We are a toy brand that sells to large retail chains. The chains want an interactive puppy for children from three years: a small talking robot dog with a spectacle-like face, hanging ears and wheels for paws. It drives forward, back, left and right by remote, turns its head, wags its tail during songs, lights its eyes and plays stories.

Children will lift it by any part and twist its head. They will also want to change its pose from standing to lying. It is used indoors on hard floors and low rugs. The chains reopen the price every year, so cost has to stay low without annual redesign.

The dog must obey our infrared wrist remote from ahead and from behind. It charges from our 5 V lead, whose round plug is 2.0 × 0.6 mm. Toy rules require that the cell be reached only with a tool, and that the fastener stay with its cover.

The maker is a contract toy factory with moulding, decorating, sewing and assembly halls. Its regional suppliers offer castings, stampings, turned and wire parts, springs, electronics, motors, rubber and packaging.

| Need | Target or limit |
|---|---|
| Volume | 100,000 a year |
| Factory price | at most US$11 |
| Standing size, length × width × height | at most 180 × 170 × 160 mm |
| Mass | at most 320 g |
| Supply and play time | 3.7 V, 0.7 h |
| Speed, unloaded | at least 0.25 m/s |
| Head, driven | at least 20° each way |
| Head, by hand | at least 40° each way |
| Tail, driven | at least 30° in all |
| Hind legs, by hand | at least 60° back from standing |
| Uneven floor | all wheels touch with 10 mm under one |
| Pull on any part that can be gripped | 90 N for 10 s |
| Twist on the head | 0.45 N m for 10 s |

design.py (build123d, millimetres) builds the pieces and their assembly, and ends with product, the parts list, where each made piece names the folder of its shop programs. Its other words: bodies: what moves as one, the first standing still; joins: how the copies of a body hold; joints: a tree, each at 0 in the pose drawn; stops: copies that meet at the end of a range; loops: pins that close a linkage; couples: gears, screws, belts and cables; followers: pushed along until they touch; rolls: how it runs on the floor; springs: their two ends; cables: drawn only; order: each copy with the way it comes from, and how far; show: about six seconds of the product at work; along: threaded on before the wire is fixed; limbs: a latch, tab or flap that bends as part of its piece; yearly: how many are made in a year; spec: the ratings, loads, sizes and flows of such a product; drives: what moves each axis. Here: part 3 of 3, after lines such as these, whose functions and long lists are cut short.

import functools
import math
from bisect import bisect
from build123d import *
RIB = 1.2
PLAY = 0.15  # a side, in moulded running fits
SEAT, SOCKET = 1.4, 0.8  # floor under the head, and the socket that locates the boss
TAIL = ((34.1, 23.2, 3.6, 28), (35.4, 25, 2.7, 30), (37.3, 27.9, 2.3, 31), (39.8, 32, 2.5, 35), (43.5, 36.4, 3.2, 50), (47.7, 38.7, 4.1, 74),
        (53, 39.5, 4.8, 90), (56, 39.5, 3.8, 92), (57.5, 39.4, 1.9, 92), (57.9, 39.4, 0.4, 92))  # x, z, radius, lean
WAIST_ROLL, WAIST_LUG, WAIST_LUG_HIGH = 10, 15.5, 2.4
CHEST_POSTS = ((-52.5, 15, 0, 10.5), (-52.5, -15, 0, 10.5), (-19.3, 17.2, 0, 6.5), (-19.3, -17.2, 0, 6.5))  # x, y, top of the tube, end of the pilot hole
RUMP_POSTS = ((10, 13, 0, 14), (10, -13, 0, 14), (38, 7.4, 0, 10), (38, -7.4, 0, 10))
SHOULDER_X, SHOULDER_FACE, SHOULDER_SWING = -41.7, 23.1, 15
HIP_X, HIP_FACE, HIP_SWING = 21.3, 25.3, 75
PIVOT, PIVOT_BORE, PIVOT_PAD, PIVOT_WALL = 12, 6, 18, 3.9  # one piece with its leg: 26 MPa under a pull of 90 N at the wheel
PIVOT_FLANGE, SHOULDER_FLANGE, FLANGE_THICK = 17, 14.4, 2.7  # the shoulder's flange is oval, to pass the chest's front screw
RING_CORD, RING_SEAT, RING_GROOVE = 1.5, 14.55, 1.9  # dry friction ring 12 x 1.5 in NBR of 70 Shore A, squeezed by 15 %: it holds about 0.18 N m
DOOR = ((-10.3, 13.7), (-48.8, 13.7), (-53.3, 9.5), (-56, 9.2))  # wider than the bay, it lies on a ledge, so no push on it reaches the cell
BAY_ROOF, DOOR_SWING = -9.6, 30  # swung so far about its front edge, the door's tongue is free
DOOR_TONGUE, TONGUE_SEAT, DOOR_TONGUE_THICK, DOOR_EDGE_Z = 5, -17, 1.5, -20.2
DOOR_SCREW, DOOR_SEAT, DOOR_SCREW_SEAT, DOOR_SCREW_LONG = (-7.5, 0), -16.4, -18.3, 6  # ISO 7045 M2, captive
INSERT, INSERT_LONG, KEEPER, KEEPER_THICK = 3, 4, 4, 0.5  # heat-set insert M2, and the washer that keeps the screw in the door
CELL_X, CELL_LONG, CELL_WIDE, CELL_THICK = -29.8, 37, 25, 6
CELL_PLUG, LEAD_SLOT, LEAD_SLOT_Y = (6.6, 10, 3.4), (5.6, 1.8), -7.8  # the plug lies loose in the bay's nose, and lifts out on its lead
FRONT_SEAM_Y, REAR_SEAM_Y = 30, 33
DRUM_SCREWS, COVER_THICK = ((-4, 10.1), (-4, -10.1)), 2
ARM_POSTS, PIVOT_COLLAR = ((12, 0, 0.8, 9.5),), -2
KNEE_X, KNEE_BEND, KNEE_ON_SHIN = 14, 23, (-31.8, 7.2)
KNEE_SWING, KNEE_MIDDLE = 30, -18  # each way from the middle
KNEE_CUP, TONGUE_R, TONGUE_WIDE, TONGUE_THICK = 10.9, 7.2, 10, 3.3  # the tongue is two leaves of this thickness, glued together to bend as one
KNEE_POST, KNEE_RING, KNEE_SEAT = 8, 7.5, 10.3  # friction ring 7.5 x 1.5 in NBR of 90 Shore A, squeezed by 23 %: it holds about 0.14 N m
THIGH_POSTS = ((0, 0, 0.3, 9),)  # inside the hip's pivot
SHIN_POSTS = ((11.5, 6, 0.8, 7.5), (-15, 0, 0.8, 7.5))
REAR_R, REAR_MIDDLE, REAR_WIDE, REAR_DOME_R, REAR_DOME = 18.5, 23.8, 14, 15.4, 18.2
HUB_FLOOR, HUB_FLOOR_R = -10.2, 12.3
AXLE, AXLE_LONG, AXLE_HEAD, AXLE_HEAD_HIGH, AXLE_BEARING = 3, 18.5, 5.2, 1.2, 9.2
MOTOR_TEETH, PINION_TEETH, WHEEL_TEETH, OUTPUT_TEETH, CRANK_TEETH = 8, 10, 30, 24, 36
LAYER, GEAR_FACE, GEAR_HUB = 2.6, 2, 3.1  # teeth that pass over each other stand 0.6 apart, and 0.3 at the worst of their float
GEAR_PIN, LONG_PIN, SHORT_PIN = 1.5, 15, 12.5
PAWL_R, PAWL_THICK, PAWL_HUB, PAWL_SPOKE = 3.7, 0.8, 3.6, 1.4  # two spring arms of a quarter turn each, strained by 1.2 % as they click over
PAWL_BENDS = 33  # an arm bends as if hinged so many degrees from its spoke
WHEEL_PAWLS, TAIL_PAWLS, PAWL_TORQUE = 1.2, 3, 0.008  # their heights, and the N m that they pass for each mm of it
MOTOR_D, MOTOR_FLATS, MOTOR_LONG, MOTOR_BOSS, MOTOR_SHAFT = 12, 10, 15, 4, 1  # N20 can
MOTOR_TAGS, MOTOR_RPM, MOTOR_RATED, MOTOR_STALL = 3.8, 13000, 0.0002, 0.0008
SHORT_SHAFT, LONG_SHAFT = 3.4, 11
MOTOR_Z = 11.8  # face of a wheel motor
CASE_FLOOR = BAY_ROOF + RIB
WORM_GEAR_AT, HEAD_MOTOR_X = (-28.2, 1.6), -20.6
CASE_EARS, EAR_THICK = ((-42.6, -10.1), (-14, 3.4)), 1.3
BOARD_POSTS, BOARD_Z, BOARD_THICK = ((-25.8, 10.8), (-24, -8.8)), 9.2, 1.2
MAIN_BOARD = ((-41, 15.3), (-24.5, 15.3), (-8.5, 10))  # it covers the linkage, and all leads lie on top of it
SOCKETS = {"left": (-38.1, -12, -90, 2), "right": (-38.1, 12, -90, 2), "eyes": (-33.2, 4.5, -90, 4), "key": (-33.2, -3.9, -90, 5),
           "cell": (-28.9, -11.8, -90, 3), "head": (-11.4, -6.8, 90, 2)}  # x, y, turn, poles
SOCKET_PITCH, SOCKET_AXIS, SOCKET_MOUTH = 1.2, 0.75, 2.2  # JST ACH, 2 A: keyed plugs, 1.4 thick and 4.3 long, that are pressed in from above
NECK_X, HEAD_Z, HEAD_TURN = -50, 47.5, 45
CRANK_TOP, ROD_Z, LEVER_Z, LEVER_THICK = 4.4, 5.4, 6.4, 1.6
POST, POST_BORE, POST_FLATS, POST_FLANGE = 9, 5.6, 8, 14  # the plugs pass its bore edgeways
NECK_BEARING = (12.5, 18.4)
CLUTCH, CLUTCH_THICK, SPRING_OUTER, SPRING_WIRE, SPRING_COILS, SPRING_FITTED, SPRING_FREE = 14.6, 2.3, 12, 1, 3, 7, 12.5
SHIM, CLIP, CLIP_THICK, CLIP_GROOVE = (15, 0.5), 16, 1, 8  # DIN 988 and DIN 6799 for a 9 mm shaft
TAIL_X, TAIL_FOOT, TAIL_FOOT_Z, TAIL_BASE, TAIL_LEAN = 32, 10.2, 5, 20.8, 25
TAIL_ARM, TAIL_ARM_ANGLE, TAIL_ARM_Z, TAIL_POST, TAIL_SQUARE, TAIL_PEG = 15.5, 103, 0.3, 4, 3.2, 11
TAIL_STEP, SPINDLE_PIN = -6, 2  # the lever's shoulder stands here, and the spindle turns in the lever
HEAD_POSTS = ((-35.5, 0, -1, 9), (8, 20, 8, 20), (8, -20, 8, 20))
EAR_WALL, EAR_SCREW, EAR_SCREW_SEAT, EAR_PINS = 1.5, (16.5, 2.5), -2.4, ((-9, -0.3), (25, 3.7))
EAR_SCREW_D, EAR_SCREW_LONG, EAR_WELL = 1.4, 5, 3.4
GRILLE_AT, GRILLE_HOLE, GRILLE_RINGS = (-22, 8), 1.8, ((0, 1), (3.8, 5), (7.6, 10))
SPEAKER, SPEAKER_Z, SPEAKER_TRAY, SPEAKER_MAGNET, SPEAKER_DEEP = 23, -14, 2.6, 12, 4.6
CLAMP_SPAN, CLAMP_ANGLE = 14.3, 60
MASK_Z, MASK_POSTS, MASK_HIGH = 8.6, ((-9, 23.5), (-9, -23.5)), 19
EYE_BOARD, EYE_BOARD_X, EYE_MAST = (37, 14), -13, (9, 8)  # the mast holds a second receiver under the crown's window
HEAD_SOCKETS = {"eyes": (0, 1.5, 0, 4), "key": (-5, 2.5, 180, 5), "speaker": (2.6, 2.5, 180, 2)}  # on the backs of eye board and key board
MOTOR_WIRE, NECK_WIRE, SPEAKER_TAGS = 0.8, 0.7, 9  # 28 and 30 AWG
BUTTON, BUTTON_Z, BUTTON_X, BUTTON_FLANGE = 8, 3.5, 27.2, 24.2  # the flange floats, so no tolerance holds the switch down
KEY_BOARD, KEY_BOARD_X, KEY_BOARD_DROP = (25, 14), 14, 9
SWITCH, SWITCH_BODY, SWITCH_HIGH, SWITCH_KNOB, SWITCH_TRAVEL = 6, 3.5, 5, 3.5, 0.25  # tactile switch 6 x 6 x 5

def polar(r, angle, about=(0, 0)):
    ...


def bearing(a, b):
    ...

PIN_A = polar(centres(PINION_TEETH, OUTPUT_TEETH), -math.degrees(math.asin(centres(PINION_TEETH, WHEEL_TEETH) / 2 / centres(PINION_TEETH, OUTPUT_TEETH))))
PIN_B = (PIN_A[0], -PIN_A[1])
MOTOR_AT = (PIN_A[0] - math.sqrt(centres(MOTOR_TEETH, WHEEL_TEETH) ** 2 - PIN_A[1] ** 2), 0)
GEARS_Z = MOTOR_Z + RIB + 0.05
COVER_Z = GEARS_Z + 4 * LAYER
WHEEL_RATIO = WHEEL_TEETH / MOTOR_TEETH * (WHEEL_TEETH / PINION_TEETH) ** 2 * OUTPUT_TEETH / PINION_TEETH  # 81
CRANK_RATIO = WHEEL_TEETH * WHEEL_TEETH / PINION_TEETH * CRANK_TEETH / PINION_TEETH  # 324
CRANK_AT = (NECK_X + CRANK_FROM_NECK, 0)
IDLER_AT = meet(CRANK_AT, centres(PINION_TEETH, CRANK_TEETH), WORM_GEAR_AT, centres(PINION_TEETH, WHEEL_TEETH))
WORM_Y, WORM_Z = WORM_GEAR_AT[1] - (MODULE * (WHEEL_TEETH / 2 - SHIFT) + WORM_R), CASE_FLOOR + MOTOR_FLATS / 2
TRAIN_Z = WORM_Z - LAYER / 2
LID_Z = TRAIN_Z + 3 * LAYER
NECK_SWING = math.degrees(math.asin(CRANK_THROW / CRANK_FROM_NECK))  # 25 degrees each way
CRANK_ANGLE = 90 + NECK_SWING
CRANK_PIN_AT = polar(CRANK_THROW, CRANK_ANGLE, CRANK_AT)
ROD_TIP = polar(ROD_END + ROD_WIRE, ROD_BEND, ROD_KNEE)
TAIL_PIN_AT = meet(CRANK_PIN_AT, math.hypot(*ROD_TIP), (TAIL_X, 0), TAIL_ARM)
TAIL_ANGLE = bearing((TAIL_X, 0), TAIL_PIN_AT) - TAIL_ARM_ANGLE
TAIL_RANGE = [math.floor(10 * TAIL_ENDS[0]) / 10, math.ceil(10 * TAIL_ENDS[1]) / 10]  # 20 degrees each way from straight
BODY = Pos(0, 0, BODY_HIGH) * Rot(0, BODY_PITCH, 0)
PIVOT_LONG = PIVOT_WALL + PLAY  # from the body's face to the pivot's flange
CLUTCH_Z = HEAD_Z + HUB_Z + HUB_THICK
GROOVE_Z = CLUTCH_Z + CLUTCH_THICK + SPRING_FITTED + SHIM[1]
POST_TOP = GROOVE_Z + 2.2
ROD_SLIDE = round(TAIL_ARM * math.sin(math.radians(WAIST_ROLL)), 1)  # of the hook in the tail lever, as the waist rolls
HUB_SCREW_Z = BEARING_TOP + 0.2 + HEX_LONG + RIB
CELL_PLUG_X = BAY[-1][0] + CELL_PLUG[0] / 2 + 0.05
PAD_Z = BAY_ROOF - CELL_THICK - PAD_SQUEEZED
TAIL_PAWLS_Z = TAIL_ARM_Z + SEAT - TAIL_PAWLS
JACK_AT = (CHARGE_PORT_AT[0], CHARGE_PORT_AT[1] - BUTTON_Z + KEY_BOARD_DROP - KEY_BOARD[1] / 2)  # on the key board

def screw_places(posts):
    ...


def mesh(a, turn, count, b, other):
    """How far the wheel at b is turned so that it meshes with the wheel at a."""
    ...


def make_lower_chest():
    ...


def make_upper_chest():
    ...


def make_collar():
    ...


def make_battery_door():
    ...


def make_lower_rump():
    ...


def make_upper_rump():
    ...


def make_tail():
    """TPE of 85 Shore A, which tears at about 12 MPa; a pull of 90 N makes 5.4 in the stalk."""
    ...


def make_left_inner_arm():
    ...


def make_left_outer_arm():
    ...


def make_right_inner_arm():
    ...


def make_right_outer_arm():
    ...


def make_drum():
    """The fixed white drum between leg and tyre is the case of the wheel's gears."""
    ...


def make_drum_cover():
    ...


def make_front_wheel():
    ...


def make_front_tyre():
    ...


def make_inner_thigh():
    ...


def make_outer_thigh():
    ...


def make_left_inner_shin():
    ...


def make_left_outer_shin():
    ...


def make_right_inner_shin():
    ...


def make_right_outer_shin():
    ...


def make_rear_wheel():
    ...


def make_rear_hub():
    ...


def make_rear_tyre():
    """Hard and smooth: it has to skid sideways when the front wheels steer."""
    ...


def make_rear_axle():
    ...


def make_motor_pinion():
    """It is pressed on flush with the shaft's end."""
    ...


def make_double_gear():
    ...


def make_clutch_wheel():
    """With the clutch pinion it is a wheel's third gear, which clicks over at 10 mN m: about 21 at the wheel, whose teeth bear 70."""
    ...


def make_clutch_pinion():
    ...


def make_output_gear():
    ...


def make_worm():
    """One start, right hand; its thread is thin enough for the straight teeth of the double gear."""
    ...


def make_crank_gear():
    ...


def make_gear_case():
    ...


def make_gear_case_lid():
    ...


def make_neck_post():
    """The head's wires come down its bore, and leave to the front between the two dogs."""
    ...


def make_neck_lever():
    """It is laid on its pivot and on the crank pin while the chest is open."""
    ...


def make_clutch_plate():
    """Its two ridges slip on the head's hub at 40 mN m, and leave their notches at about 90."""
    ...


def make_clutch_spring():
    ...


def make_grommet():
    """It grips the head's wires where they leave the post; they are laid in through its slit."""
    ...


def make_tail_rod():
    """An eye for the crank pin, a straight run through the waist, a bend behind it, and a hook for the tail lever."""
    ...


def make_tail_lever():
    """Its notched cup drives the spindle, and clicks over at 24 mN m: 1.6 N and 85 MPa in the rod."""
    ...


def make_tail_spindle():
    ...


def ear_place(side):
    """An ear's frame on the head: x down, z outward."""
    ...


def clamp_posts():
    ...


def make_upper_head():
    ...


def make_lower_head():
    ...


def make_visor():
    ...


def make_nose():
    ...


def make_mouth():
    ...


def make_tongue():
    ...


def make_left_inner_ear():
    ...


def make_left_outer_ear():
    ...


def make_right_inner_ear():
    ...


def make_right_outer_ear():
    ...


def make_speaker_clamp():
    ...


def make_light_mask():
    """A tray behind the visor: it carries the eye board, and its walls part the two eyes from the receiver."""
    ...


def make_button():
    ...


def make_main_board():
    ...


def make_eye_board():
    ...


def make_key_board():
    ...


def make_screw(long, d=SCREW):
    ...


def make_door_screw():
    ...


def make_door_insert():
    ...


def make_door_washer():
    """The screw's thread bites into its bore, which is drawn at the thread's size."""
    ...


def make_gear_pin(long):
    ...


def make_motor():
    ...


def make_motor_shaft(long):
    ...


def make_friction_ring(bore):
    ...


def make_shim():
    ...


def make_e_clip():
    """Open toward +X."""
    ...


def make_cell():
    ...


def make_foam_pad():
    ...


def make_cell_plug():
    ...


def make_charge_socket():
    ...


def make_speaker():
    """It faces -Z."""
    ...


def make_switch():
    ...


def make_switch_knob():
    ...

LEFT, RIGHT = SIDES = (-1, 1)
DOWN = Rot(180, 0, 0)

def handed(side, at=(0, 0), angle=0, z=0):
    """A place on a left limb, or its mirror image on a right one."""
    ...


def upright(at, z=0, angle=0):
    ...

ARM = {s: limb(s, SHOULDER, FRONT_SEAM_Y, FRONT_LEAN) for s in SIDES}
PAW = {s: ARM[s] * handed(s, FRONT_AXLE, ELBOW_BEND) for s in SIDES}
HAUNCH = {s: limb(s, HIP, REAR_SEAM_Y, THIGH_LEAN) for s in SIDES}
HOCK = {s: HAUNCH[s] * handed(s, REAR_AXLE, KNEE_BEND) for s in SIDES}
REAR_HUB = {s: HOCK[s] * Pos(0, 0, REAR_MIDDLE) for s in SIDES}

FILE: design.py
PIVOTS = [*(ARM[s] * Pos(0, 0, SHOULDER_FACE - FRONT_SEAM_Y) for s in SIDES), *(HAUNCH[s] * Pos(0, 0, HIP_FACE - REAR_SEAM_Y) for s in SIDES)]
NECK = BODY * upright((NECK_X, 0), 0, NECK_SWING)
CLIPS = [NECK * upright((0, 0), z, turn) for z, turn in ((NECK_BEARING[0] - 0.1 - CLIP_THICK, 115), (GROOVE_Z, 90))]
SKULL = BODY * upright((NECK_X, 0), HEAD_Z, HEAD_TURN)
TAIL_AT = BODY * upright((TAIL_X, 0), 0, TAIL_ANGLE)
HEAD_MOTOR = BODY * Plane((HEAD_MOTOR_X, WORM_Y, WORM_Z), x_dir=(0, 0, 1), z_dir=(-1, 0, 0)).location
EYES = SKULL * Plane((EYE_BOARD_X, 0, MASK_Z + EYE_BOARD[1] / 2), x_dir=(0, -1, 0), z_dir=(-1, 0, 0)).location
KEY = SKULL * Plane((0, 0, BUTTON_Z), x_dir=(0, 1, 0), z_dir=(1, 0, 0)).location
KEY_BOARD_AT = KEY * Pos(0, KEY_BOARD[1] / 2 - KEY_BOARD_DROP, KEY_BOARD_X)
MAIN_BOARD_AT = BODY * Pos(0, 0, BOARD_Z)

THIRD_TURN = mesh((0, 0), 0, OUTPUT_TEETH, PIN_A, PINION_TEETH)
SECOND_TURN = mesh(PIN_A, THIRD_TURN, WHEEL_TEETH, PIN_B, PINION_TEETH)
FIRST_TURN = mesh(PIN_B, SECOND_TURN, WHEEL_TEETH, PIN_A, PINION_TEETH)
PINION_TURN = mesh(PIN_A, FIRST_TURN, WHEEL_TEETH, MOTOR_AT, MOTOR_TEETH)
IDLER_TURN = mesh(CRANK_AT, CRANK_ANGLE, CRANK_TEETH, IDLER_AT, PINION_TEETH)
WORM_GEAR_TURN = mesh(IDLER_AT, IDLER_TURN, WHEEL_TEETH, WORM_GEAR_AT, PINION_TEETH)
WHEEL_TRAIN = [upright(at, GEARS_Z + k * LAYER, turn) for k, (at, turn) in enumerate(((PIN_A, FIRST_TURN), (PIN_B, SECOND_TURN), (PIN_A, THIRD_TURN)))]
HEAD_TRAIN = [BODY * upright(WORM_GEAR_AT, TRAIN_Z, WORM_GEAR_TURN), BODY * upright(IDLER_AT, TRAIN_Z + LAYER, IDLER_TURN)]
WORM_AT = HEAD_MOTOR * upright((0, 0), HEAD_MOTOR_X - WORM_GEAR_AT[0], WHEEL_TEETH * (WORM_GEAR_TURN + 90) + 90)

if __name__ == "__main__":
    screw, double_gear, motor, e_clip = make_screw(8), make_double_gear(), make_motor(), make_e_clip()
    ring, knee_ring, clutch_wheel, clutch_pinion = make_friction_ring(PIVOT), make_friction_ring(KNEE_RING), make_clutch_wheel(), make_clutch_pinion()
    drum, drum_cover, pinion, output_gear = make_drum(), make_drum_cover(), make_motor_pinion(), make_output_gear()
    front_wheel, front_tyre, inner_thigh, outer_thigh = make_front_wheel(), make_front_tyre(), make_inner_thigh(), make_outer_thigh()
    rear_axle, rear_hub, rear_wheel, rear_tyre = make_rear_axle(), make_rear_hub(), make_rear_wheel(), make_rear_tyre()
    long_screw, short_screw, ear_screw = make_screw(16), make_screw(6), make_screw(EAR_SCREW_LONG, EAR_SCREW_D)
    long_pin, short_pin, short_shaft = make_gear_pin(LONG_PIN), make_gear_pin(SHORT_PIN), make_motor_shaft(SHORT_SHAFT)
    assembly = Compound(children=[
        BODY * make_lower_chest(),  # Lower chest-1
        BODY * make_upper_chest(),  # Upper chest-1
        BODY * make_collar(),  # Collar-1
        *[BODY * at * screw for at in screw_places(CHEST_POSTS)],  # Chest screw
        BODY * make_battery_door(),  # Battery door-1
        BODY * upright(DOOR_SCREW, DOOR_SCREW_SEAT) * DOWN * make_door_screw(),  # Door screw-1
        BODY * upright(DOOR_SCREW, DOOR_SEAT) * DOWN * make_door_insert(),  # Door insert-1
        BODY * upright(DOOR_SCREW, DOOR_SEAT - KEEPER_THICK - 0.05) * make_door_washer(),  # Door washer-1
        BODY * Pos(CELL_X, 0, BAY_ROOF - CELL_THICK / 2) * make_cell(),  # Cell-1
        BODY * Pos(CELL_X, 0, PAD_Z) * make_foam_pad(),  # Foam pad-1
        BODY * Pos(CELL_PLUG_X, 0, BAY_ROOF) * make_cell_plug(),  # Cell plug-1
        MAIN_BOARD_AT * make_main_board(),  # Main board-1
        *[MAIN_BOARD_AT * Pos(*at, BOARD_THICK) * short_screw for at in BOARD_POSTS],  # Board screw
        BODY * make_gear_case(),  # Gear case-1
        BODY * make_gear_case_lid(),  # Gear case lid-1
        *[BODY * upright(at, WORM_Z + EAR_THICK) * short_screw for at in CASE_EARS],  # Gear case screw
        *[BODY * upright(at, CASE_FLOOR) * short_pin for at in (WORM_GEAR_AT, IDLER_AT, CRANK_AT)],  # Short gear pin
        HEAD_MOTOR * motor,  # Head motor-1
        HEAD_MOTOR * make_motor_shaft(LONG_SHAFT),  # Head motor shaft-1
        WORM_AT * make_worm(),  # Worm-1
        *[at * double_gear for at in (*(PAW[s] * place for s in SIDES for place in WHEEL_TRAIN[:2]), *HEAD_TRAIN)],  # Double gear
        *[PAW[s] * WHEEL_TRAIN[2] * clutch_wheel for s in SIDES],  # Clutch wheel
        *[PAW[s] * WHEEL_TRAIN[2] * clutch_pinion for s in SIDES],  # Clutch pinion
        BODY * upright(CRANK_AT, 0, CRANK_ANGLE) * make_crank_gear(),  # Crank gear-1
        NECK * make_neck_post(),  # Neck post-1
        NECK * make_neck_lever(),  # Neck lever-1
        *[at * e_clip for at in CLIPS],  # E-clip
        NECK * Pos(0, 0, CLUTCH_Z) * make_clutch_plate(),  # Clutch plate-1
        NECK * Pos(0, 0, CLUTCH_Z + CLUTCH_THICK) * make_clutch_spring(),  # Clutch spring-1
        NECK * Pos(0, 0, GROOVE_Z - SHIM[1]) * make_shim(),  # Shim-1
        NECK * Pos(0, 0, POST_TOP) * make_grommet(),  # Grommet-1
        SKULL * make_lower_head(),  # Lower head-1
        SKULL * make_upper_head(),  # Upper head-1
        *[SKULL * at * screw for at in screw_places(HEAD_POSTS)],  # Head screw
        SKULL * make_visor(),  # Visor-1
        SKULL * make_nose(),  # Nose-1
        SKULL * make_mouth(),  # Mouth-1
        SKULL * make_tongue(),  # Tongue-1
        SKULL * ear_place(LEFT) * make_left_inner_ear(),  # Left inner ear-1
        SKULL * ear_place(LEFT) * make_left_outer_ear(),  # Left outer ear-1
        SKULL * ear_place(RIGHT) * make_right_inner_ear(),  # Right inner ear-1
        SKULL * ear_place(RIGHT) * make_right_outer_ear(),  # Right outer ear-1
        *[SKULL * ear_place(s) * handed(s, EAR_SCREW, z=EAR_SCREW_SEAT) * DOWN * ear_screw for s in SIDES],  # Ear screw
        SKULL * upright(GRILLE_AT, SPEAKER_Z) * make_speaker(),  # Speaker-1
        SKULL * upright(GRILLE_AT, SPEAKER_Z + SPEAKER_TRAY, CLAMP_ANGLE) * make_speaker_clamp(),  # Speaker clamp-1
        *[SKULL * upright(at, SPEAKER_Z + SPEAKER_TRAY + SEAT) * short_screw for at in clamp_posts()],  # Speaker screw
        SKULL * make_light_mask(),  # Light mask-1
        *[SKULL * upright(at, MASK_Z - SEAT) * DOWN * screw for at in MASK_POSTS],  # Mask screw
        EYES * make_eye_board(),  # Eye board-1
        KEY_BOARD_AT * make_key_board(),  # Key board-1

        KEY * Pos(0, 0, KEY_BOARD_X + BOARD_THICK) * make_switch(),  # Switch-1
        KEY * Pos(0, 0, KEY_BOARD_X + BOARD_THICK) * make_switch_knob(),  # Switch knob-1
        KEY_BOARD_AT * Pos(*JACK_AT, BOARD_THICK) * make_charge_socket(),  # Charge socket-1
        KEY * make_button(),  # Button-1
        BODY * make_lower_rump(),  # Lower rump-1
        BODY * make_upper_rump(),  # Upper rump-1
        *[BODY * at * screw for at in screw_places(RUMP_POSTS)],  # Rump screw
        BODY * upright(CRANK_PIN_AT, ROD_Z, bearing(CRANK_PIN_AT, TAIL_PIN_AT) - bearing((0, 0), ROD_TIP)) * make_tail_rod(),  # Tail rod-1
        TAIL_AT * make_tail_lever(),  # Tail lever-1
        TAIL_AT * make_tail_spindle(),  # Tail spindle-1
        TAIL_AT * make_tail(),  # Tail-1
        ARM[LEFT] * make_left_inner_arm(),  # Left inner arm-1
        ARM[LEFT] * make_left_outer_arm(),  # Left outer arm-1
        ARM[RIGHT] * make_right_inner_arm(),  # Right inner arm-1
        ARM[RIGHT] * make_right_outer_arm(),  # Right outer arm-1
        *[ARM[s] * screw_places(ARM_POSTS)[0] * screw for s in SIDES],  # Arm screw
        *[PAW[s] * upright(at, -SOCKET - SEAT) * DOWN * long_screw for s in SIDES for at in DRUM_SCREWS],  # Drum screw
        *[PAW[s] * drum for s in SIDES],  # Drum
        *[PAW[s] * drum_cover for s in SIDES],  # Drum cover
        *[PAW[s] * upright(at, COVER_Z + COVER_THICK) * screw for s in SIDES for at in DRUM_SCREWS],  # Cover screw
        *[PAW[s] * upright(MOTOR_AT, MOTOR_Z) * motor for s in SIDES],  # Wheel motor
        *[PAW[s] * upright(MOTOR_AT, MOTOR_Z) * short_shaft for s in SIDES],  # Wheel motor shaft
        *[PAW[s] * upright(MOTOR_AT, MOTOR_Z + SHORT_SHAFT - GEAR_FACE, PINION_TURN) * pinion for s in SIDES],  # Motor pinion
        *[PAW[s] * upright(at, COVER_Z + RIB - LONG_PIN) * long_pin for s in SIDES for at in (PIN_A, PIN_B)],  # Long gear pin
        *[PAW[s] * output_gear for s in SIDES],  # Output gear
        *[PAW[s] * front_wheel for s in SIDES],  # Front wheel
        *[PAW[s] * front_tyre for s in SIDES],  # Front tyre
        *[PAW[s] * Pos(0, 0, HUB_SCREW_Z) * screw for s in SIDES],  # Hub screw
        *[at * Pos(0, 0, (PLAY - RING_GROOVE) / 2) * ring for at in PIVOTS],  # Friction ring
        *[HAUNCH[s] * Pos(KNEE_X, 0) * knee_ring for s in SIDES],  # Knee ring
        *[HAUNCH[s] * inner_thigh for s in SIDES],  # Inner thigh
        *[HAUNCH[s] * outer_thigh for s in SIDES],  # Outer thigh
        *[HAUNCH[s] * at * screw for s in SIDES for at in screw_places([*THIGH_POSTS, (KNEE_X, 0, TONGUE_THICK + PLAY)])],  # Thigh screw
        HOCK[LEFT] * make_left_inner_shin(),  # Left inner shin-1
        HOCK[LEFT] * make_left_outer_shin(),  # Left outer shin-1
        HOCK[RIGHT] * make_right_inner_shin(),  # Right inner shin-1
        HOCK[RIGHT] * make_right_outer_shin(),  # Right outer shin-1
        *[HOCK[s] * handed(s, p, z=p[2] - SOCKET - SEAT) * DOWN * screw for s in SIDES for p in SHIN_POSTS],  # Shin screw
        *[REAR_HUB[s] * Pos(0, 0, HUB_FLOOR - AXLE_BEARING) * rear_axle for s in SIDES],  # Rear axle
        *[REAR_HUB[s] * rear_hub for s in SIDES],  # Rear hub
        *[REAR_HUB[s] * rear_wheel for s in SIDES],  # Rear wheel
        *[REAR_HUB[s] * rear_tyre for s in SIDES],  # Rear tyre
    ])


def spot(place, x=0, y=0, z=0):
    return [round(v, 3) for v in (place * Pos(x, y, z)).position]


def way(place, x=0, y=0, z=0):
    return [round(v, 5) for v in ((place * Pos(x, y, z)).position - place.position).normalized()]


def copies(name, *numbers):
    return [f"{name}-{n}" for n in numbers]


def hinge(name, on, moves, at, axis, **more):
    return {"name": name, "type": "hinge", "on": on, "moves": moves, "at": at, "axis": axis, **more}


def put(names, source=None, travel=30, **more):
    return {"put": names.split(", ") if isinstance(names, str) else names, **({"from": source, "travel": travel} if source else {}), **more}


def clip_on(n, source):
    return put(f"E-clip-{n}", path=[[10.5 * v for v in way(CLIPS[n - 1], x=-1)], [40 * v for v in source]])


def made(material, finish, *names):
    return {name: {"folder": name.lower().replace(" ", "_"), "material": material, "finish": finish} for name in names}


UP, UNDER, AHEAD, ACROSS = way(BODY, z=1), way(BODY, z=-1), way(SKULL, x=-1), [0, -1, 0]
HANDS = ((LEFT, "left", 1), (RIGHT, "right", 2))
ACETAL, TURQUOISE, WHITE = "acetal (POM)", "#2fb5bd plastic", "#f1eee8 plastic"
WHEEL_MOTOR = f"DC motor N20, 3.7 V, {MOTOR_RPM} rpm, 0.6 A stalled, knurled shaft 1 x {SHORT_SHAFT}, with 100 nF across its tags"
NECK_MOTOR = f"DC motor N20, 3.7 V, {MOTOR_RPM} rpm, 0.6 A stalled, knurled shaft 1 x {LONG_SHAFT}, with 100 nF across its tags"
TACT_SWITCH = "tactile switch 6 x 6 x 5, surface mount, 1.6 N"
TOY_PULL, TOY_TWIST = 90, 0.45
FUSED_STALL = 0.88 * MOTOR_STALL  # 0.53 A through a motor's fuse
WHEEL_SLIP = WHEEL_PAWLS * PAWL_TORQUE * OUTPUT_TEETH / PINION_TEETH * 0.9
WHEEL_GAIN, CRANK_GAIN = WHEEL_RATIO * 0.9 ** 4, CRANK_RATIO * 0.35 * 0.9 ** 2  # a spur stage passes 90 %, the worm 35 %


def leg_bodies(hand, n):
    name = hand.title()
    return {
        f"{hand} front leg": [f"{name} inner arm-1", f"{name} outer arm-1", *(f"{p}-{n}" for p in ("Arm screw", "Drum", "Drum cover", "Wheel motor", "Friction ring")),
                              *(c for p in ("Drum screw", "Cover screw", "Long gear pin") for c in copies(p, 2 * n - 1, 2 * n))],
        f"{hand} front wheel": [f"{p}-{n}" for p in ("Output gear", "Front wheel", "Front tyre", "Hub screw")],
        **{f"{hand} gear {k}": copies("Double gear", 2 * n - 2 + k) for k in (1, 2)},
        f"{hand} gear 3": [f"Clutch wheel-{n}", f"Clutch pinion-{n}"],  # they turn as one until the clutch slips
        f"{hand} rotor": [f"Wheel motor shaft-{n}", f"Motor pinion-{n}"],
        f"{hand} thigh": [f"Inner thigh-{n}", f"Outer thigh-{n}", *copies("Thigh screw", 2 * n - 1, 2 * n), f"Friction ring-{n + 2}"],
        f"{hand} shin": [f"{name} inner shin-1", f"{name} outer shin-1", *copies("Shin screw", 2 * n - 1, 2 * n), f"Knee ring-{n}"],
        f"{hand} rear wheel": [f"{p}-{n}" for p in ("Rear axle", "Rear hub", "Rear wheel", "Rear tyre")]}


def leg_joints(side, hand, n):
    leg, tongue = f"{hand} front leg", KNEE_BEND + KNEE_MIDDLE
    return [
        hinge(f"{hand} shoulder", "chest", leg, spot(PIVOTS[n - 1], z=-PIVOT_WALL / 2), ACROSS, range=[-SHOULDER_SWING, SHOULDER_SWING], holds_by=[f"Friction ring-{n}", "Lower chest-1"], lifted=True),
        hinge(f"{hand} front wheel", leg, f"{hand} front wheel", spot(PAW[side], z=COVER_Z + 2), ACROSS),
        *(hinge(f"{hand} gear {k}", leg, f"{hand} gear {k}", spot(PAW[side] * WHEEL_TRAIN[k - 1], z=LAYER), ACROSS) for k in (1, 2, 3)),
        hinge(f"{hand} rotor", leg, f"{hand} rotor", spot(PAW[side], *MOTOR_AT, MOTOR_Z - 2), ACROSS),
        hinge(f"{hand} hip", "rump", f"{hand} thigh", spot(PIVOTS[n + 1], z=-PIVOT_WALL / 2), ACROSS, range=[0, HIP_SWING], holds_by=[f"Friction ring-{n + 2}", "Lower rump-1"], lifted=True),
        hinge(f"{hand} knee", f"{hand} thigh", f"{hand} shin", spot(HAUNCH[side], KNEE_X), ACROSS, range=[-KNEE_SWING - tongue, KNEE_SWING - tongue],
              holds_by=[f"Knee ring-{n}", f"Inner thigh-{n}"], lifted=True),
        hinge(f"{hand} rear wheel", f"{hand} shin", f"{hand} rear wheel", spot(REAR_HUB[side], z=HUB_FLOOR - AXLE_BEARING / 2), ACROSS)]


def leg_stops(hand, n):
    tongue = KNEE_BEND + KNEE_MIDDLE
    return [*({"joint": f"{hand} shoulder", "at": at, "between": [f"{hand.title()} inner arm-1", shell]} for at, shell in ((-SHOULDER_SWING, "Lower chest-1"), (SHOULDER_SWING, "Upper chest-1"))),
            *({"joint": f"{hand} hip", "at": at, "between": [f"Inner thigh-{n}", shell]} for at, shell in ((0, "Lower rump-1"), (HIP_SWING, "Upper rump-1"))),
            *({"joint": f"{hand} knee", "at": end * KNEE_SWING - tongue, "between": [f"{hand.title()} inner shin-1", f"Inner thigh-{n}"]} for end in (-1, 1))]


def wheel_couples(hand, n):
    bodies = [f"{hand} {body}" for body in ("front wheel", "gear 3", "gear 2", "gear 1", "rotor")]
    first, second = copies("Double gear", 2 * n - 1, 2 * n)
    meshes = ([f"Clutch pinion-{n}", f"Output gear-{n}"], [second, f"Clutch wheel-{n}"], [first, second], [f"Motor pinion-{n}", first])
    ratios = (OUTPUT_TEETH / PINION_TEETH, WHEEL_TEETH / PINION_TEETH, WHEEL_TEETH / PINION_TEETH, WHEEL_TEETH / MOTOR_TEETH)
    return [{"follows": b, "drive": a, "ratio": -ratio, "between": pair} for a, b, ratio, pair in zip(bodies, bodies[1:], ratios, meshes)]


def leg_groups(side, hand, n):
    name, out, inward, pair = hand.title(), [0, side, 0], [0, -side, 0], (2 * n - 1, 2 * n)
    return [
        {"group": f"{hand} front wheel", "steps": [put(f"Front wheel-{n}"), put(f"Front tyre-{n}", out)]},
        {"group": f"{hand} front leg", "steps": [
            put(f"Drum-{n}"), put(f"Wheel motor-{n}, Wheel motor shaft-{n}", inward), put(f"Motor pinion-{n}", out), put(copies("Long gear pin", *pair), out),
            *(put(gear, out) for gear in copies("Double gear", *pair)), *(put(f"{p}-{n}", out) for p in ("Clutch wheel", "Clutch pinion", "Output gear", "Drum cover")),
            put(copies("Cover screw", *pair), out),
            put(f"{name} outer arm-1", inward), put(f"{name} inner arm-1", inward), put([f"Arm screw-{n}", *copies("Drum screw", *pair)], inward),
            put(f"@{hand} front wheel", out), put(f"Hub screw-{n}", out), put(f"Friction ring-{n}", inward)]},
        {"group": f"{hand} rear leg", "steps": [
            put(f"{name} outer shin-1"), put(f"Rear axle-{n}", inward), *(put(f"Rear {p}-{n}", out) for p in ("hub", "tyre", "wheel")), put(f"Knee ring-{n}", inward),
            put(f"{name} inner shin-1", inward), put(copies("Shin screw", *pair), inward), put(f"Inner thigh-{n}", inward), put(f"Outer thigh-{n}", out),
            put(copies("Thigh screw", *pair), inward), put(f"Friction ring-{n + 2}", inward)]},
        {"group": f"{hand} ear", "steps": [put(f"{name} outer ear-1"), *(put(copy, way(SKULL * ear_place(side), z=-1)) for copy in (f"{name} inner ear-1", f"Ear screw-{n}"))]}]


def lead(d, colour, *stations):
    """A wire through stations of body, frame, point and direction."""
    return {"d": d, "finish": f"{colour} plastic", "through": [[body, spot(frame, *at), way(frame, *heading)] for body, frame, at, heading in stations]}


def in_chest(at, heading):
    return "chest", BODY, at, heading


def in_head(at, heading):
    return "head", SKULL, at, heading


FORE, AFT, RISE, FALL = (-1, 0, 0), (1, 0, 0), (0, 0, 1), (0, 0, -1)
POLES = ((1, "red"), (-1, "black"))
OVER_BOARD = BOARD_Z + BOARD_THICK + 2.7


def at_socket(body, board, socket, number, way, z):
    """Where a wire leaves (way 1) or enters (-1) its pole of a plug; on the back of a board, z is negative and the poles count the other way."""
    x, y, turn, poles = socket
    along = math.copysign(SOCKET_PITCH, z) * (number - (poles + 1) / 2)
    return body, board * upright((x, y), z, turn), (along, -SOCKET_MOUTH, 0), (0, -way, 0)


def at_main(name, number, way=-1):
    return at_socket("chest", MAIN_BOARD_AT, SOCKETS[name], number, way, BOARD_THICK + SOCKET_AXIS)


def at_head(name, number, way=-1):
    return at_socket("head", EYES if name == "eyes" else KEY_BOARD_AT, HEAD_SOCKETS[name], number, way, -SOCKET_AXIS)


def wheel_lead(side, hand, n, pole, colour):
    """From the motor's tag up the hollow leg, through the shoulder's pivot and up to the board's front corner."""
    leg, beside, y = f"{hand} front leg", pole * (MOTOR_WIRE / 2 + 0.05), SHOULDER_FACE - PIVOT_LONG - FLANGE_THICK
    return lead(MOTOR_WIRE, colour,
                (leg, PAW[side], (MOTOR_AT[0] - 0.7, -side * pole * MOTOR_TAGS, MOTOR_Z - MOTOR_LONG - 0.7), FORE),
                (leg, PAW[side], (-18, -side * beside, -1), FORE),
                (leg, ARM[side], (ARM_POSTS[0][0], side * (5.2 - beside), 0.5 + beside), FORE),
                (leg, ARM[side], (4, side * (2.6 - beside), 1.2 + beside), (-1, -side * 0.6, 0)),
                (leg, ARM[side], (0, -side * beside, -3), FALL),
                in_chest((SHOULDER_X + beside, side * y, 0), (0, -side, 0)),
                in_chest((SHOULDER_X - 2.5 + beside, side * (y - 3.2), 4), (-0.4, 0, 1)),
                at_main(hand, 1 if pole == side else 2))


def head_motor_lead(pole, colour):
    x = HEAD_MOTOR_X + MOTOR_LONG + 0.6
    return lead(MOTOR_WIRE, colour, in_chest((x, WORM_Y + pole * MOTOR_TAGS, WORM_Z + 0.7), (0, -pole, 1)),
                in_chest((x, WORM_Y - 0.6 + pole * SOCKET_PITCH / 2, LID_Z), RISE), in_chest((x, WORM_Y - 0.6 + pole * SOCKET_PITCH / 2, BOARD_Z - 1.5), RISE),
                at_main("head", 2 if pole > 0 else 1))


def cell_leads(number, colour):
    """From the cell to its plug in the bay; from there through the roof, in a slack bow, to the board."""
    beside, z, end = (2 - number) * SOCKET_PITCH, BAY_ROOF - CELL_PLUG[2] / 2, CELL_PLUG[1] / 2
    x, y = CELL_PLUG_X + beside, SOCKETS["cell"][1] + beside
    return [lead(MOTOR_WIRE, colour, in_chest((CELL_X - CELL_LONG / 2, end + 3.7 - beside, z), FORE), in_chest((x, end, z), (0, -1, 0))),
            lead(MOTOR_WIRE, colour, in_chest((x, -end, z), (0, -1, 0)), in_chest((x, LEAD_SLOT_Y, BAY_ROOF + RIB), RISE), in_chest((x - 1, LEAD_SLOT_Y - 2, 0), RISE),
                 in_chest((NECK_X + 2, y, BOARD_Z), (0.7, 0, 1)), in_chest((SOCKETS["left"][0], y, OVER_BOARD), AFT), at_main("cell", number))]


def strand(stations, place):
    """The stations of one of nine wires that run as a bundle of three by three."""
    across, (u, v) = Vector(0, 1, 0), ((k - 1) * (NECK_WIRE + 0.03) for k in divmod(place, 3))
    for body, frame, at, heading in stations:
        ahead = Vector(heading).normalized()
        across = (across - ahead * across.dot(ahead)).normalized()
        yield body, frame, tuple(Vector(at) + across * u + ahead.cross(across) * v), heading


def neck_lead(name, number, place, colour, over):
    """From a board in the head down the neck post, in a slack loop through the front of the chest, and round the post to the main board."""
    side = math.copysign(1, SOCKETS[name][1])
    bundle = [*(("neck", NECK, (0, 0, z), FALL) for z in (POST_TOP + RIB, NECK_BEARING[0])),
              *(("neck", NECK, (-r, 0, LEVER_Z + LEVER_THICK + 1.2), FORE) for r in (POST_BORE / 2, POST / 2 + 1)),
              in_chest((NECK_X - 9.5, -1, 2), FALL), in_chest((NECK_X - 9.5, side * 4, -3), (0, side, 0.2)),
              in_chest((NECK_X - 8, side * 8, 3), (0.2, 0, 1)), in_chest((NECK_X, side * 10, OVER_BOARD), AFT), in_chest((MAIN_BOARD[0][0], side * 6.5, OVER_BOARD), (1, -side * 0.6, 0))]
    return lead(NECK_WIRE, colour, at_head(name, number, 1), over, *strand(bundle, place), at_main(name, number))


def speaker_lead(number):
    x, y = polar(SPEAKER_TAGS, CLAMP_ANGLE - 135 + 30 * number, GRILLE_AT)
    return lead(NECK_WIRE, "white", in_head((x, y, SPEAKER_Z + SPEAKER_TRAY), RISE), in_head((4, 5 + number, 12), AFT), at_head("speaker", number))


# Rails: the cell gives 3.7 V and up to 3 A through its protection board, its plug and a 1.5 A resettable fuse. All loads together draw 1.9 A while the three motors start.
# The button toggles a latch whose MOSFET cuts everything else off the cell, motors and receivers too, whatever the controller does; the controller can clear it when idle.
# A regulator makes 3 V, 50 mA for controller and memory, and holds while the cell sags to 3.2 V.
# Charging: 5 V from the socket in the head to a 250 mA charger on the main board, which watches the cell's thermistor by the plug's third pole.
# Wheel motors: a DRV8837 bridge for each, by a red and a black lead through its shoulder. Head motor: a MOSFET with a free-wheel diode, by two leads at the board's rear edge.
# Each motor has its own 0.2 A resettable fuse, which its 0.53 A of stall trips. A reflex sensor over the neck lever lets the controller park the head straight.
# Eye lead, four wires: 3.7 V, ground, the two infrared receivers, the eye lights (20 mA). Key lead, five: button, ground, 5 V, and two for the speaker (0.25 A).
# Every lead ends in keyed plugs, which lie within the outlines of their sockets and are not drawn
CABLES = [
    *(wheel_lead(*hand, *pole) for hand in HANDS for pole in POLES),
    *(head_motor_lead(*pole) for pole in POLES),
    *(wire for k, colour in enumerate(("red", "yellow", "black"), 1) for wire in cell_leads(k, colour)),
    *(neck_lead("eyes", k, 4 + k, colour, in_head((-5, k - 2.5, 8), (0.6, 0, -1))) for k, colour in enumerate(("red", "black", "green", "blue"), 1)),
    *(neck_lead("key", k, k - 1, colour, in_head((7, k - 7, 11), FORE)) for k, colour in enumerate(("yellow", "black", "orange", "white", "white"), 1)),
    *(speaker_lead(k) for k in (1, 2)),
]

product = {
    "name": "Remote-controlled robot puppy",
    "yearly": 100000,
    "pieces": {
        **made("ABS", WHITE, "Lower chest", "Upper chest", "Battery door", "Lower rump", "Upper rump", "Lower head", "Upper head", "Button", "Left inner arm", "Left outer arm",
               "Right inner arm", "Right outer arm", "Drum", "Front wheel", "Inner thigh", "Outer thigh", "Left inner shin", "Left outer shin", "Right inner shin",
               "Right outer shin", "Rear hub", "Rear wheel", "Gear case", "Speaker clamp"),
        **made("ABS", TURQUOISE, "Collar", "Left inner ear", "Left outer ear", "Right inner ear", "Right outer ear", "Rear tyre"),
        **made("TPE", TURQUOISE, "Tail", "Front tyre", "Grommet"),
        **made("ABS", "black plastic", "Nose", "Light mask", "Gear case lid"),  # the lid is the dark ground on which the home sensor sees the white lever
        **made("ABS", "#5a1420 plastic", "Mouth"),
        **made("ABS", "#e87fa0 plastic", "Tongue"),
        **made("PC", "#0c0c10 plastic", "Visor"),
        **made(ACETAL, "white plastic", "Motor pinion", "Double gear", "Clutch wheel", "Clutch pinion", "Output gear", "Worm", "Crank gear", "Neck post", "Neck lever",
               "Clutch plate", "Tail lever", "Tail spindle"),
        **made("PA6", "white plastic", "Drum cover"),
        **made("spring steel", "steel", "Clutch spring"),
        **made("stainless steel 304", "stainless steel", "Tail rod"),
        **made("cold-heading steel C10C", "nickel", "Rear axle"),
        **made("FR4", "green", "Main board", "Eye board", "Key board"),
        **{f"{use} screw": {"bought": "TAPPING 2x8"} for use in ("Chest", "Head", "Mask", "Rump", "Arm", "Cover", "Hub", "Thigh", "Shin")},
        **{f"{use} screw": {"bought": "TAPPING 2x6"} for use in ("Board", "Gear case", "Speaker")},
        "Door screw": {"bought": f"ISO7045 M2x{DOOR_SCREW_LONG}"},
        "Door insert": {"bought": f"INSERT M2x{INSERT_LONG}"},
        "Door washer": {"bought": "retaining washer for an M2 screw, nylon, 1.7 x 4 x 0.5", "material": "PA6", "finish": "white plastic", "grams": 0.01},
        "Drum screw": {"bought": "TAPPING 2x16"},
        "Ear screw": {"bought": f"TAPPING {EAR_SCREW_D}x{EAR_SCREW_LONG}"},
        "Long gear pin": {"bought": f"steel gear shaft {GEAR_PIN} x {LONG_PIN}, knurled at one end", "material": "steel", "finish": "steel", "grams": 0.21},
        "Short gear pin": {"bought": f"steel gear shaft {GEAR_PIN} x {SHORT_PIN}, knurled at one end", "material": "steel", "finish": "steel", "grams": 0.17},
        "Friction ring": {"bought": f"ORING {PIVOT}x{RING_CORD}"},
        "Knee ring": {"bought": f"ORING {KNEE_RING}x{RING_CORD}"},
        "E-clip": {"bought": f"DIN6799 {CLIP_GROOVE}"},
        "Shim": {"bought": "shim ring 9 x 15 x 0.5, steel, DIN 988", "material": "steel", "finish": "steel", "grams": 0.44},
        "Wheel motor": {"bought": WHEEL_MOTOR, "material": "steel", "finish": "zinc steel", "grams": 5},
        "Wheel motor shaft": {"bought": WHEEL_MOTOR, "material": "steel", "finish": "steel", "grams": 0.11},
        "Head motor": {"bought": NECK_MOTOR, "material": "steel", "finish": "zinc steel", "grams": 5},
        "Head motor shaft": {"bought": NECK_MOTOR, "material": "steel", "finish": "steel", "grams": 0.15},
        "Cell": {"bought": "lithium pouch cell 602535, 3.7 V, 0.5 Ah, 6 x 25 x 37, 10 C, with 3 A protection board and thermistor", "material": "aluminium", "finish": "aluminium", "grams": 10.5},
        "Foam pad": {"bought": "self-adhesive foam pad 28 x 12 x 3.6", "material": "foam", "finish": "grey plastic", "grams": 0.15},
        "Cell plug": {"bought": "keyed wire-to-wire plug and socket, 3 poles, 1.25 pitch, 2.5 A", "material": "PA6", "finish": "white plastic", "grams": 0.25},
        "Charge socket": {"bought": "DC barrel socket 2.0 x 0.6, upright, for boards, 5 V 0.5 A", "material": "PA6", "finish": "black plastic", "grams": 0.3},
        "Speaker": {"bought": "speaker 23 mm, 8 ohm, 0.5 W", "material": "steel", "finish": "black plastic", "grams": 4},
        "Switch": {"bought": TACT_SWITCH, "material": "PA6", "finish": "black plastic", "grams": 0.25},
        "Switch knob": {"bought": TACT_SWITCH, "material": "PA6", "finish": "black plastic", "grams": 0.03},
    },
    "bodies": {
        "chest": ["Lower chest-1"],
        "crank": ["Crank gear-1"],
        "idler": ["Double gear-6"],
        "worm gear": ["Double gear-5"],
        "head rotor": ["Head motor shaft-1", "Worm-1"],
        "neck": ["Neck post-1", "Neck lever-1", "E-clip-1", "E-clip-2", "Clutch plate-1", "Clutch spring-1", "Shim-1", "Grommet-1"],
        "head": [*(f"{p}-1" for p in ("Lower head", "Upper head", "Visor", "Nose", "Mouth", "Tongue", "Left inner ear", "Left outer ear", "Right inner ear", "Right outer ear",
                                      "Speaker", "Speaker clamp", "Light mask", "Eye board", "Key board", "Switch", "Charge socket")),
                 *copies("Head screw", 1, 2, 3), *(c for p in ("Ear screw", "Speaker screw", "Mask screw") for c in copies(p, 1, 2))],
        "button": ["Button-1"],
        "switch knob": ["Switch knob-1"],
        "rump": ["Lower rump-1", "Upper rump-1", *copies("Rump screw", 1, 2, 3, 4)],
        "tail rod": ["Tail rod-1"],
        "tail lever": ["Tail lever-1"],
        "tail": ["Tail spindle-1", "Tail-1"],
        **{body: names for side, hand, n in HANDS for body, names in leg_bodies(hand, n).items()},
    },
    "joins": [  # pins, motor shafts and axles hold by their knurls, which are drawn plain; the soft pieces are drawn unstretched
        ["Collar-1", "Upper chest-1", "glue"], ["Foam pad-1", "Battery door-1", "glue"], ["Grommet-1", "Neck post-1", "press"], ["Door insert-1", "Lower chest-1", "press"],
        *([f"Short gear pin-{k}", "Gear case-1", "press"] for k in (1, 2, 3)), ["Worm-1", "Head motor shaft-1", "press"],
        *([f"E-clip-{k}", "Neck post-1", "snap"] for k in (1, 2)), ["Tail-1", "Tail spindle-1", "press"],
        ["Visor-1", "Upper head-1", "glue"], ["Nose-1", "Upper head-1", "glue"], ["Tongue-1", "Mouth-1", "glue"], ["Mouth-1", "Lower head-1", "glue"],
        ["Switch-1", "Key board-1", "solder"], ["Charge socket-1", "Key board-1", "solder"],
        *([f"Long gear pin-{k}", f"Drum-{(k + 1) // 2}", "press"] for k in (1, 2, 3, 4)),
        *([f"{a}-{n}", f"{b}-{n}", how] for n in (1, 2) for a, b, how in (
            ("Motor pinion", "Wheel motor shaft", "press"), ("Front tyre", "Front wheel", "press"), ("Rear axle", "Rear hub", "press"),
            ("Rear tyre", "Rear hub", "glue"), ("Rear wheel", "Rear tyre", "glue"))),
        *([f"{hand.title()} inner shin-1", f"{hand.title()} outer shin-1", "glue"] for side, hand, n in HANDS),  # on the tongue's leaves and all round the seam
    ],
    "joints": [
        hinge("crank", "chest", "crank", spot(BODY, *CRANK_AT), UP),
        hinge("idler", "chest", "idler", spot(HEAD_TRAIN[1], z=LAYER), UP),
        hinge("worm gear", "chest", "worm gear", spot(HEAD_TRAIN[0], z=LAYER), UP),
        hinge("head rotor", "chest", "head rotor", spot(HEAD_MOTOR, z=-2), way(HEAD_MOTOR, z=1)),
        hinge("neck", "chest", "neck", spot(NECK, z=NECK_BEARING[0] + 3), UP, range=[-2 * NECK_SWING, 0]),
        hinge("head clutch", "neck", "head", spot(NECK, z=CLUTCH_Z - 1), UP, range=[-2 * HEAD_TURN, 0],  # its stops are on the collar, so the range shifts as the neck swings
              holds_by=["Clutch plate-1", "Lower head-1"]),
        {"name": "button", "type": "slide", "on": "head", "moves": "button", "at": spot(KEY, z=BUTTON_FLANGE + 1), "axis": AHEAD, "range": [0, SWITCH_TRAVEL]},  # it also floats 0.5 outward
        {"name": "switch", "type": "slide", "on": "head", "moves": "switch knob", "at": spot(KEY, z=KEY_BOARD_X + BOARD_THICK + SWITCH_BODY), "axis": AHEAD, "range": [0, SWITCH_TRAVEL]},
        hinge("waist", "chest", "rump", spot(BODY, -1), way(BODY, x=1), range=[-WAIST_ROLL, WAIST_ROLL], holds_by="load", lifted=True),
        hinge("tail", "rump", "tail lever", spot(TAIL_AT, z=TAIL_STEP - 1.5), UP, range=TAIL_RANGE),
        hinge("tail clutch", "tail lever", "tail", spot(TAIL_AT, z=TAIL_PAWLS_Z - 1.5), UP, holds_by=["Tail spindle-1", "Tail lever-1"]),
        {"name": "tail rod", "type": "turn-slide", "on": "tail lever", "moves": "tail rod", "at": spot(BODY, *TAIL_PIN_AT, TAIL_ARM_Z + SEAT / 2), "axis": UP, "range": [-ROD_SLIDE, ROD_SLIDE]},
        *(joint for hand in HANDS for joint in leg_joints(*hand)),
    ],
    "stops": [
        *({"joint": "head clutch", "at": at, "between": ["Lower head-1", "Collar-1"]} for at in (-2 * HEAD_TURN, 0)),
        {"joint": "waist", "at": -WAIST_ROLL, "between": ["Lower rump-1", "Lower chest-1"]},
        {"joint": "waist", "at": WAIST_ROLL, "between": ["Upper rump-1", "Upper chest-1"]},
        *(stop for side, hand, n in HANDS for stop in leg_stops(hand, n)),
    ],
    "loops": [
        {"between": ["neck", "crank"], "type": "slot", "at": spot(BODY, *CRANK_PIN_AT, LEVER_Z + LEVER_THICK / 2), "axis": UP, "along": way(NECK, x=1)},
        {"between": ["tail rod", "crank"], "at": spot(BODY, *CRANK_PIN_AT, ROD_Z), "axis": UP},
    ],
    "couples": [  # the motors drive; each train is listed from its output back to the motor
        {"follows": "idler", "drive": "crank", "ratio": -CRANK_TEETH / PINION_TEETH, "between": ["Double gear-6", "Crank gear-1"]},
        {"follows": "worm gear", "drive": "idler", "ratio": -WHEEL_TEETH / PINION_TEETH, "between": ["Double gear-5", "Double gear-6"]},
        {"follows": "head rotor", "drive": "worm gear", "ratio": WHEEL_TEETH, "between": ["Worm-1", "Double gear-5"]},
        *(couple for side, hand, n in HANDS for couple in wheel_couples(hand, n)),
    ],
    "limbs": [{"name": f"tail pawl {k}", "of": "Tail spindle-1", "at": spot(TAIL_AT, *polar(PAWL_R, side * PAWL_BENDS - 90), TAIL_PAWLS_Z + TAIL_PAWLS / 2), "axis": way(BODY, z=side), "range": [0, 7],
               "box": [[side * (TAIL_POST / 2 + 0.4), -5, TAIL_PAWLS_Z - 0.1], [side * 5, 5, TAIL_PAWLS_Z + TAIL_PAWLS + 0.1]]} for side, hand, k in HANDS],
    "followers": [{"joint": "switch", "between": ["Switch knob-1", "Button-1"], "toward": -1},
                  *({"joint": f"tail pawl {k}", "between": [f"tail pawl {k}", "Tail lever-1"], "toward": -1} for k in (1, 2))],
    "springs": [{"copy": "Clutch spring-1", "from": ["neck", spot(NECK, z=CLUTCH_Z + CLUTCH_THICK)], "to": ["neck", spot(NECK, z=GROOVE_Z - SHIM[1])]}],
    "rolls": {"along": [-1, 0, 0], "wheels": [[f"{hand} {end} wheel", f"{end.title()} tyre-{n}"] for end in ("front", "rear") for side, hand, n in HANDS]},

    "drives": [  # a slip clutch guards each wheel's gears; the worm locks, and the clutches of head and tail guard it
        *({"joint": f"{hand} front wheel", "by": [f"Wheel motor-{n}", f"Wheel motor shaft-{n}"], "rated": round(MOTOR_RATED * WHEEL_GAIN, 4), "peak": round(WHEEL_SLIP, 4),
           "speed": round(6 * MOTOR_RPM / WHEEL_RATIO)} for side, hand, n in HANDS),
        {"joint": "crank", "by": ["Head motor-1", "Head motor shaft-1"], "rated": round(MOTOR_RATED * CRANK_GAIN, 4), "peak": round(FUSED_STALL * CRANK_GAIN, 4),
         "speed": round(6 * MOTOR_RPM / CRANK_RATIO)},
    ],
    "cables": CABLES,
    "order": [
        *(group for hand in HANDS for group in leg_groups(*hand)),
        {"group": "worm drive", "steps": [put("Head motor-1, Head motor shaft-1"), put("Worm-1", way(HEAD_MOTOR, z=1))]},
        {"group": "gearbox", "steps": [put("Gear case-1"), put(copies("Short gear pin", 1, 2, 3), UP), put("Double gear-5", UP),
                                       put("@worm drive", UP), put("Double gear-6", UP), put("Crank gear-1", UP), put("Gear case lid-1", UP)]},
        {"group": "key", "steps": [put("Key board-1"), put("Switch-1, Switch knob-1", way(KEY, z=1)), put("Charge socket-1", way(KEY, z=1))]},
        {"group": "mouth", "steps": [put("Mouth-1"), put("Tongue-1", AHEAD)]},
        {"group": "eyes", "steps": [put("Light mask-1"), put("Eye board-1", UP)]},
        {"group": "crown", "steps": [put("Upper head-1"), put("Visor-1", path=[[-8 * v for v in AHEAD], [40 * v for v in UNDER]]), put("Nose-1", AHEAD), put("@eyes", UNDER, 40),
                                     put(copies("Mask screw", 1, 2), UNDER),
                                     *(put(f"@{hand} ear", path=[[4.5 * v for v in UNDER], [20 * v for v in way(SKULL, y=side)]]) for side, hand, n in HANDS)]},
        {"group": "head", "steps": [
            put("Neck post-1"), put("Lower head-1", UP), *(put(copy, UP, 40) for copy in ("Clutch plate-1", "Clutch spring-1", "Shim-1")), clip_on(2, UP), put("Grommet-1", UP),
            put("Speaker-1", UP), put("Speaker clamp-1", UP), put(copies("Speaker screw", 1, 2), UP), put("@key", UP), put("Button-1", UP), put("@mouth", UP),
            put("@crown", UP, 60), put(copies("Head screw", 1, 2, 3), UNDER, 60)]},
        {"group": "shoulders", "steps": [put("Upper chest-1"), put("Collar-1", UP), put("@head", UP), clip_on(1, UNDER)]},
        {"group": "door", "steps": [put("Battery door-1"), put("Foam pad-1", UP)]},
        # The soft tail is threaded out through the rump, tip first, and bends on the way
        {"group": "back", "steps": [put("Upper rump-1"), put("Tail-1", path=[list((BODY * Pos(x, 0, z)).position - BODY.position) for x, z in ((0, -9), (-8, -10), (-17, -3), (0, -30))])]},
        put("Lower chest-1"), put("Door insert-1", UNDER), put("Cell plug-1", UNDER), put("@gearbox", UP), put(copies("Gear case screw", 1, 2), UP),
        *(put(f"{p}-1", UP) for p in ("Lower rump", "Tail lever", "Tail spindle", "Tail rod", "Neck lever", "Main board")), put(copies("Board screw", 1, 2), UP),
        put("@left rear leg", UP, 80), put("@right rear leg", UP, 80), put("@back", UP), put(copies("Rump screw", 1, 2, 3, 4), UNDER),
        # All six plugs are pressed into the board from above while the chest is open; the neck's loop lets the head stand 40 higher meanwhile
        put("@left front leg", UP, 90), put("@right front leg", UP, 90), put("@shoulders", UP), put(copies("Chest screw", 1, 2, 3, 4), UNDER),
        put("Cell-1", UNDER), put("Door washer-1", UNDER),
        put("@door", UNDER, turn={"at": spot(BODY, DOOR[-1][0] - 0.3, 0, DOOR_EDGE_Z), "axis": [0, 1, 0], "angle": DOOR_SWING}),
        put("Door screw-1", UNDER),
    ],
    "show": [
        {"move": {"button": SWITCH_TRAVEL}, "seconds": 0.3},
        {"move": {"button": 0, "head clutch": NECK_SWING - HEAD_TURN}, "light": True, "seconds": 0.5},
        {"move": {"crank": 360, "waist": 0, "roll": 300}, "seconds": 1.5, "steady": True},
        {"move": {"crank": 720 - CRANK_ANGLE, "waist": 0, "roll": 0}, "seconds": 1.2, "steady": True},
        {"move": {"left shoulder": -SHOULDER_SWING, "right hip": 45, "right knee": 20}, "seconds": 1.2},
        {"move": {"left shoulder": 0, "right hip": 0, "right knee": 0}, "seconds": 1.2},
    ],
    "spec": {
        "size": [160, 140, 150], "volts": 3.7, "run_hours": 0.7,
        "grams": 280,
        "loads": [
            {"on": "Left inner ear-1", "newtons": TOY_PULL, "way": way(SKULL * ear_place(LEFT), x=1), "at": spot(SKULL * ear_place(LEFT), *EAR_SCREW)},
            {"on": "Tail-1", "newtons": TOY_PULL, "way": way(TAIL_AT, TAIL[6][0] - TAIL_X, 0, TAIL[6][1] - TAIL_BASE), "at": spot(TAIL_AT, TAIL[6][0] - TAIL_X, 0, TAIL[6][1])},
            {"on": "Front wheel-1", "newtons": TOY_PULL, "way": ACROSS, "at": spot(PAW[LEFT], z=HUB_SCREW_Z)},
            {"on": "Rear wheel-1", "newtons": TOY_PULL, "way": ACROSS, "at": spot(REAR_HUB[LEFT], z=REAR_DOME)},
            {"joint": "head clutch", "newton_metres": TOY_TWIST}],
    },
}
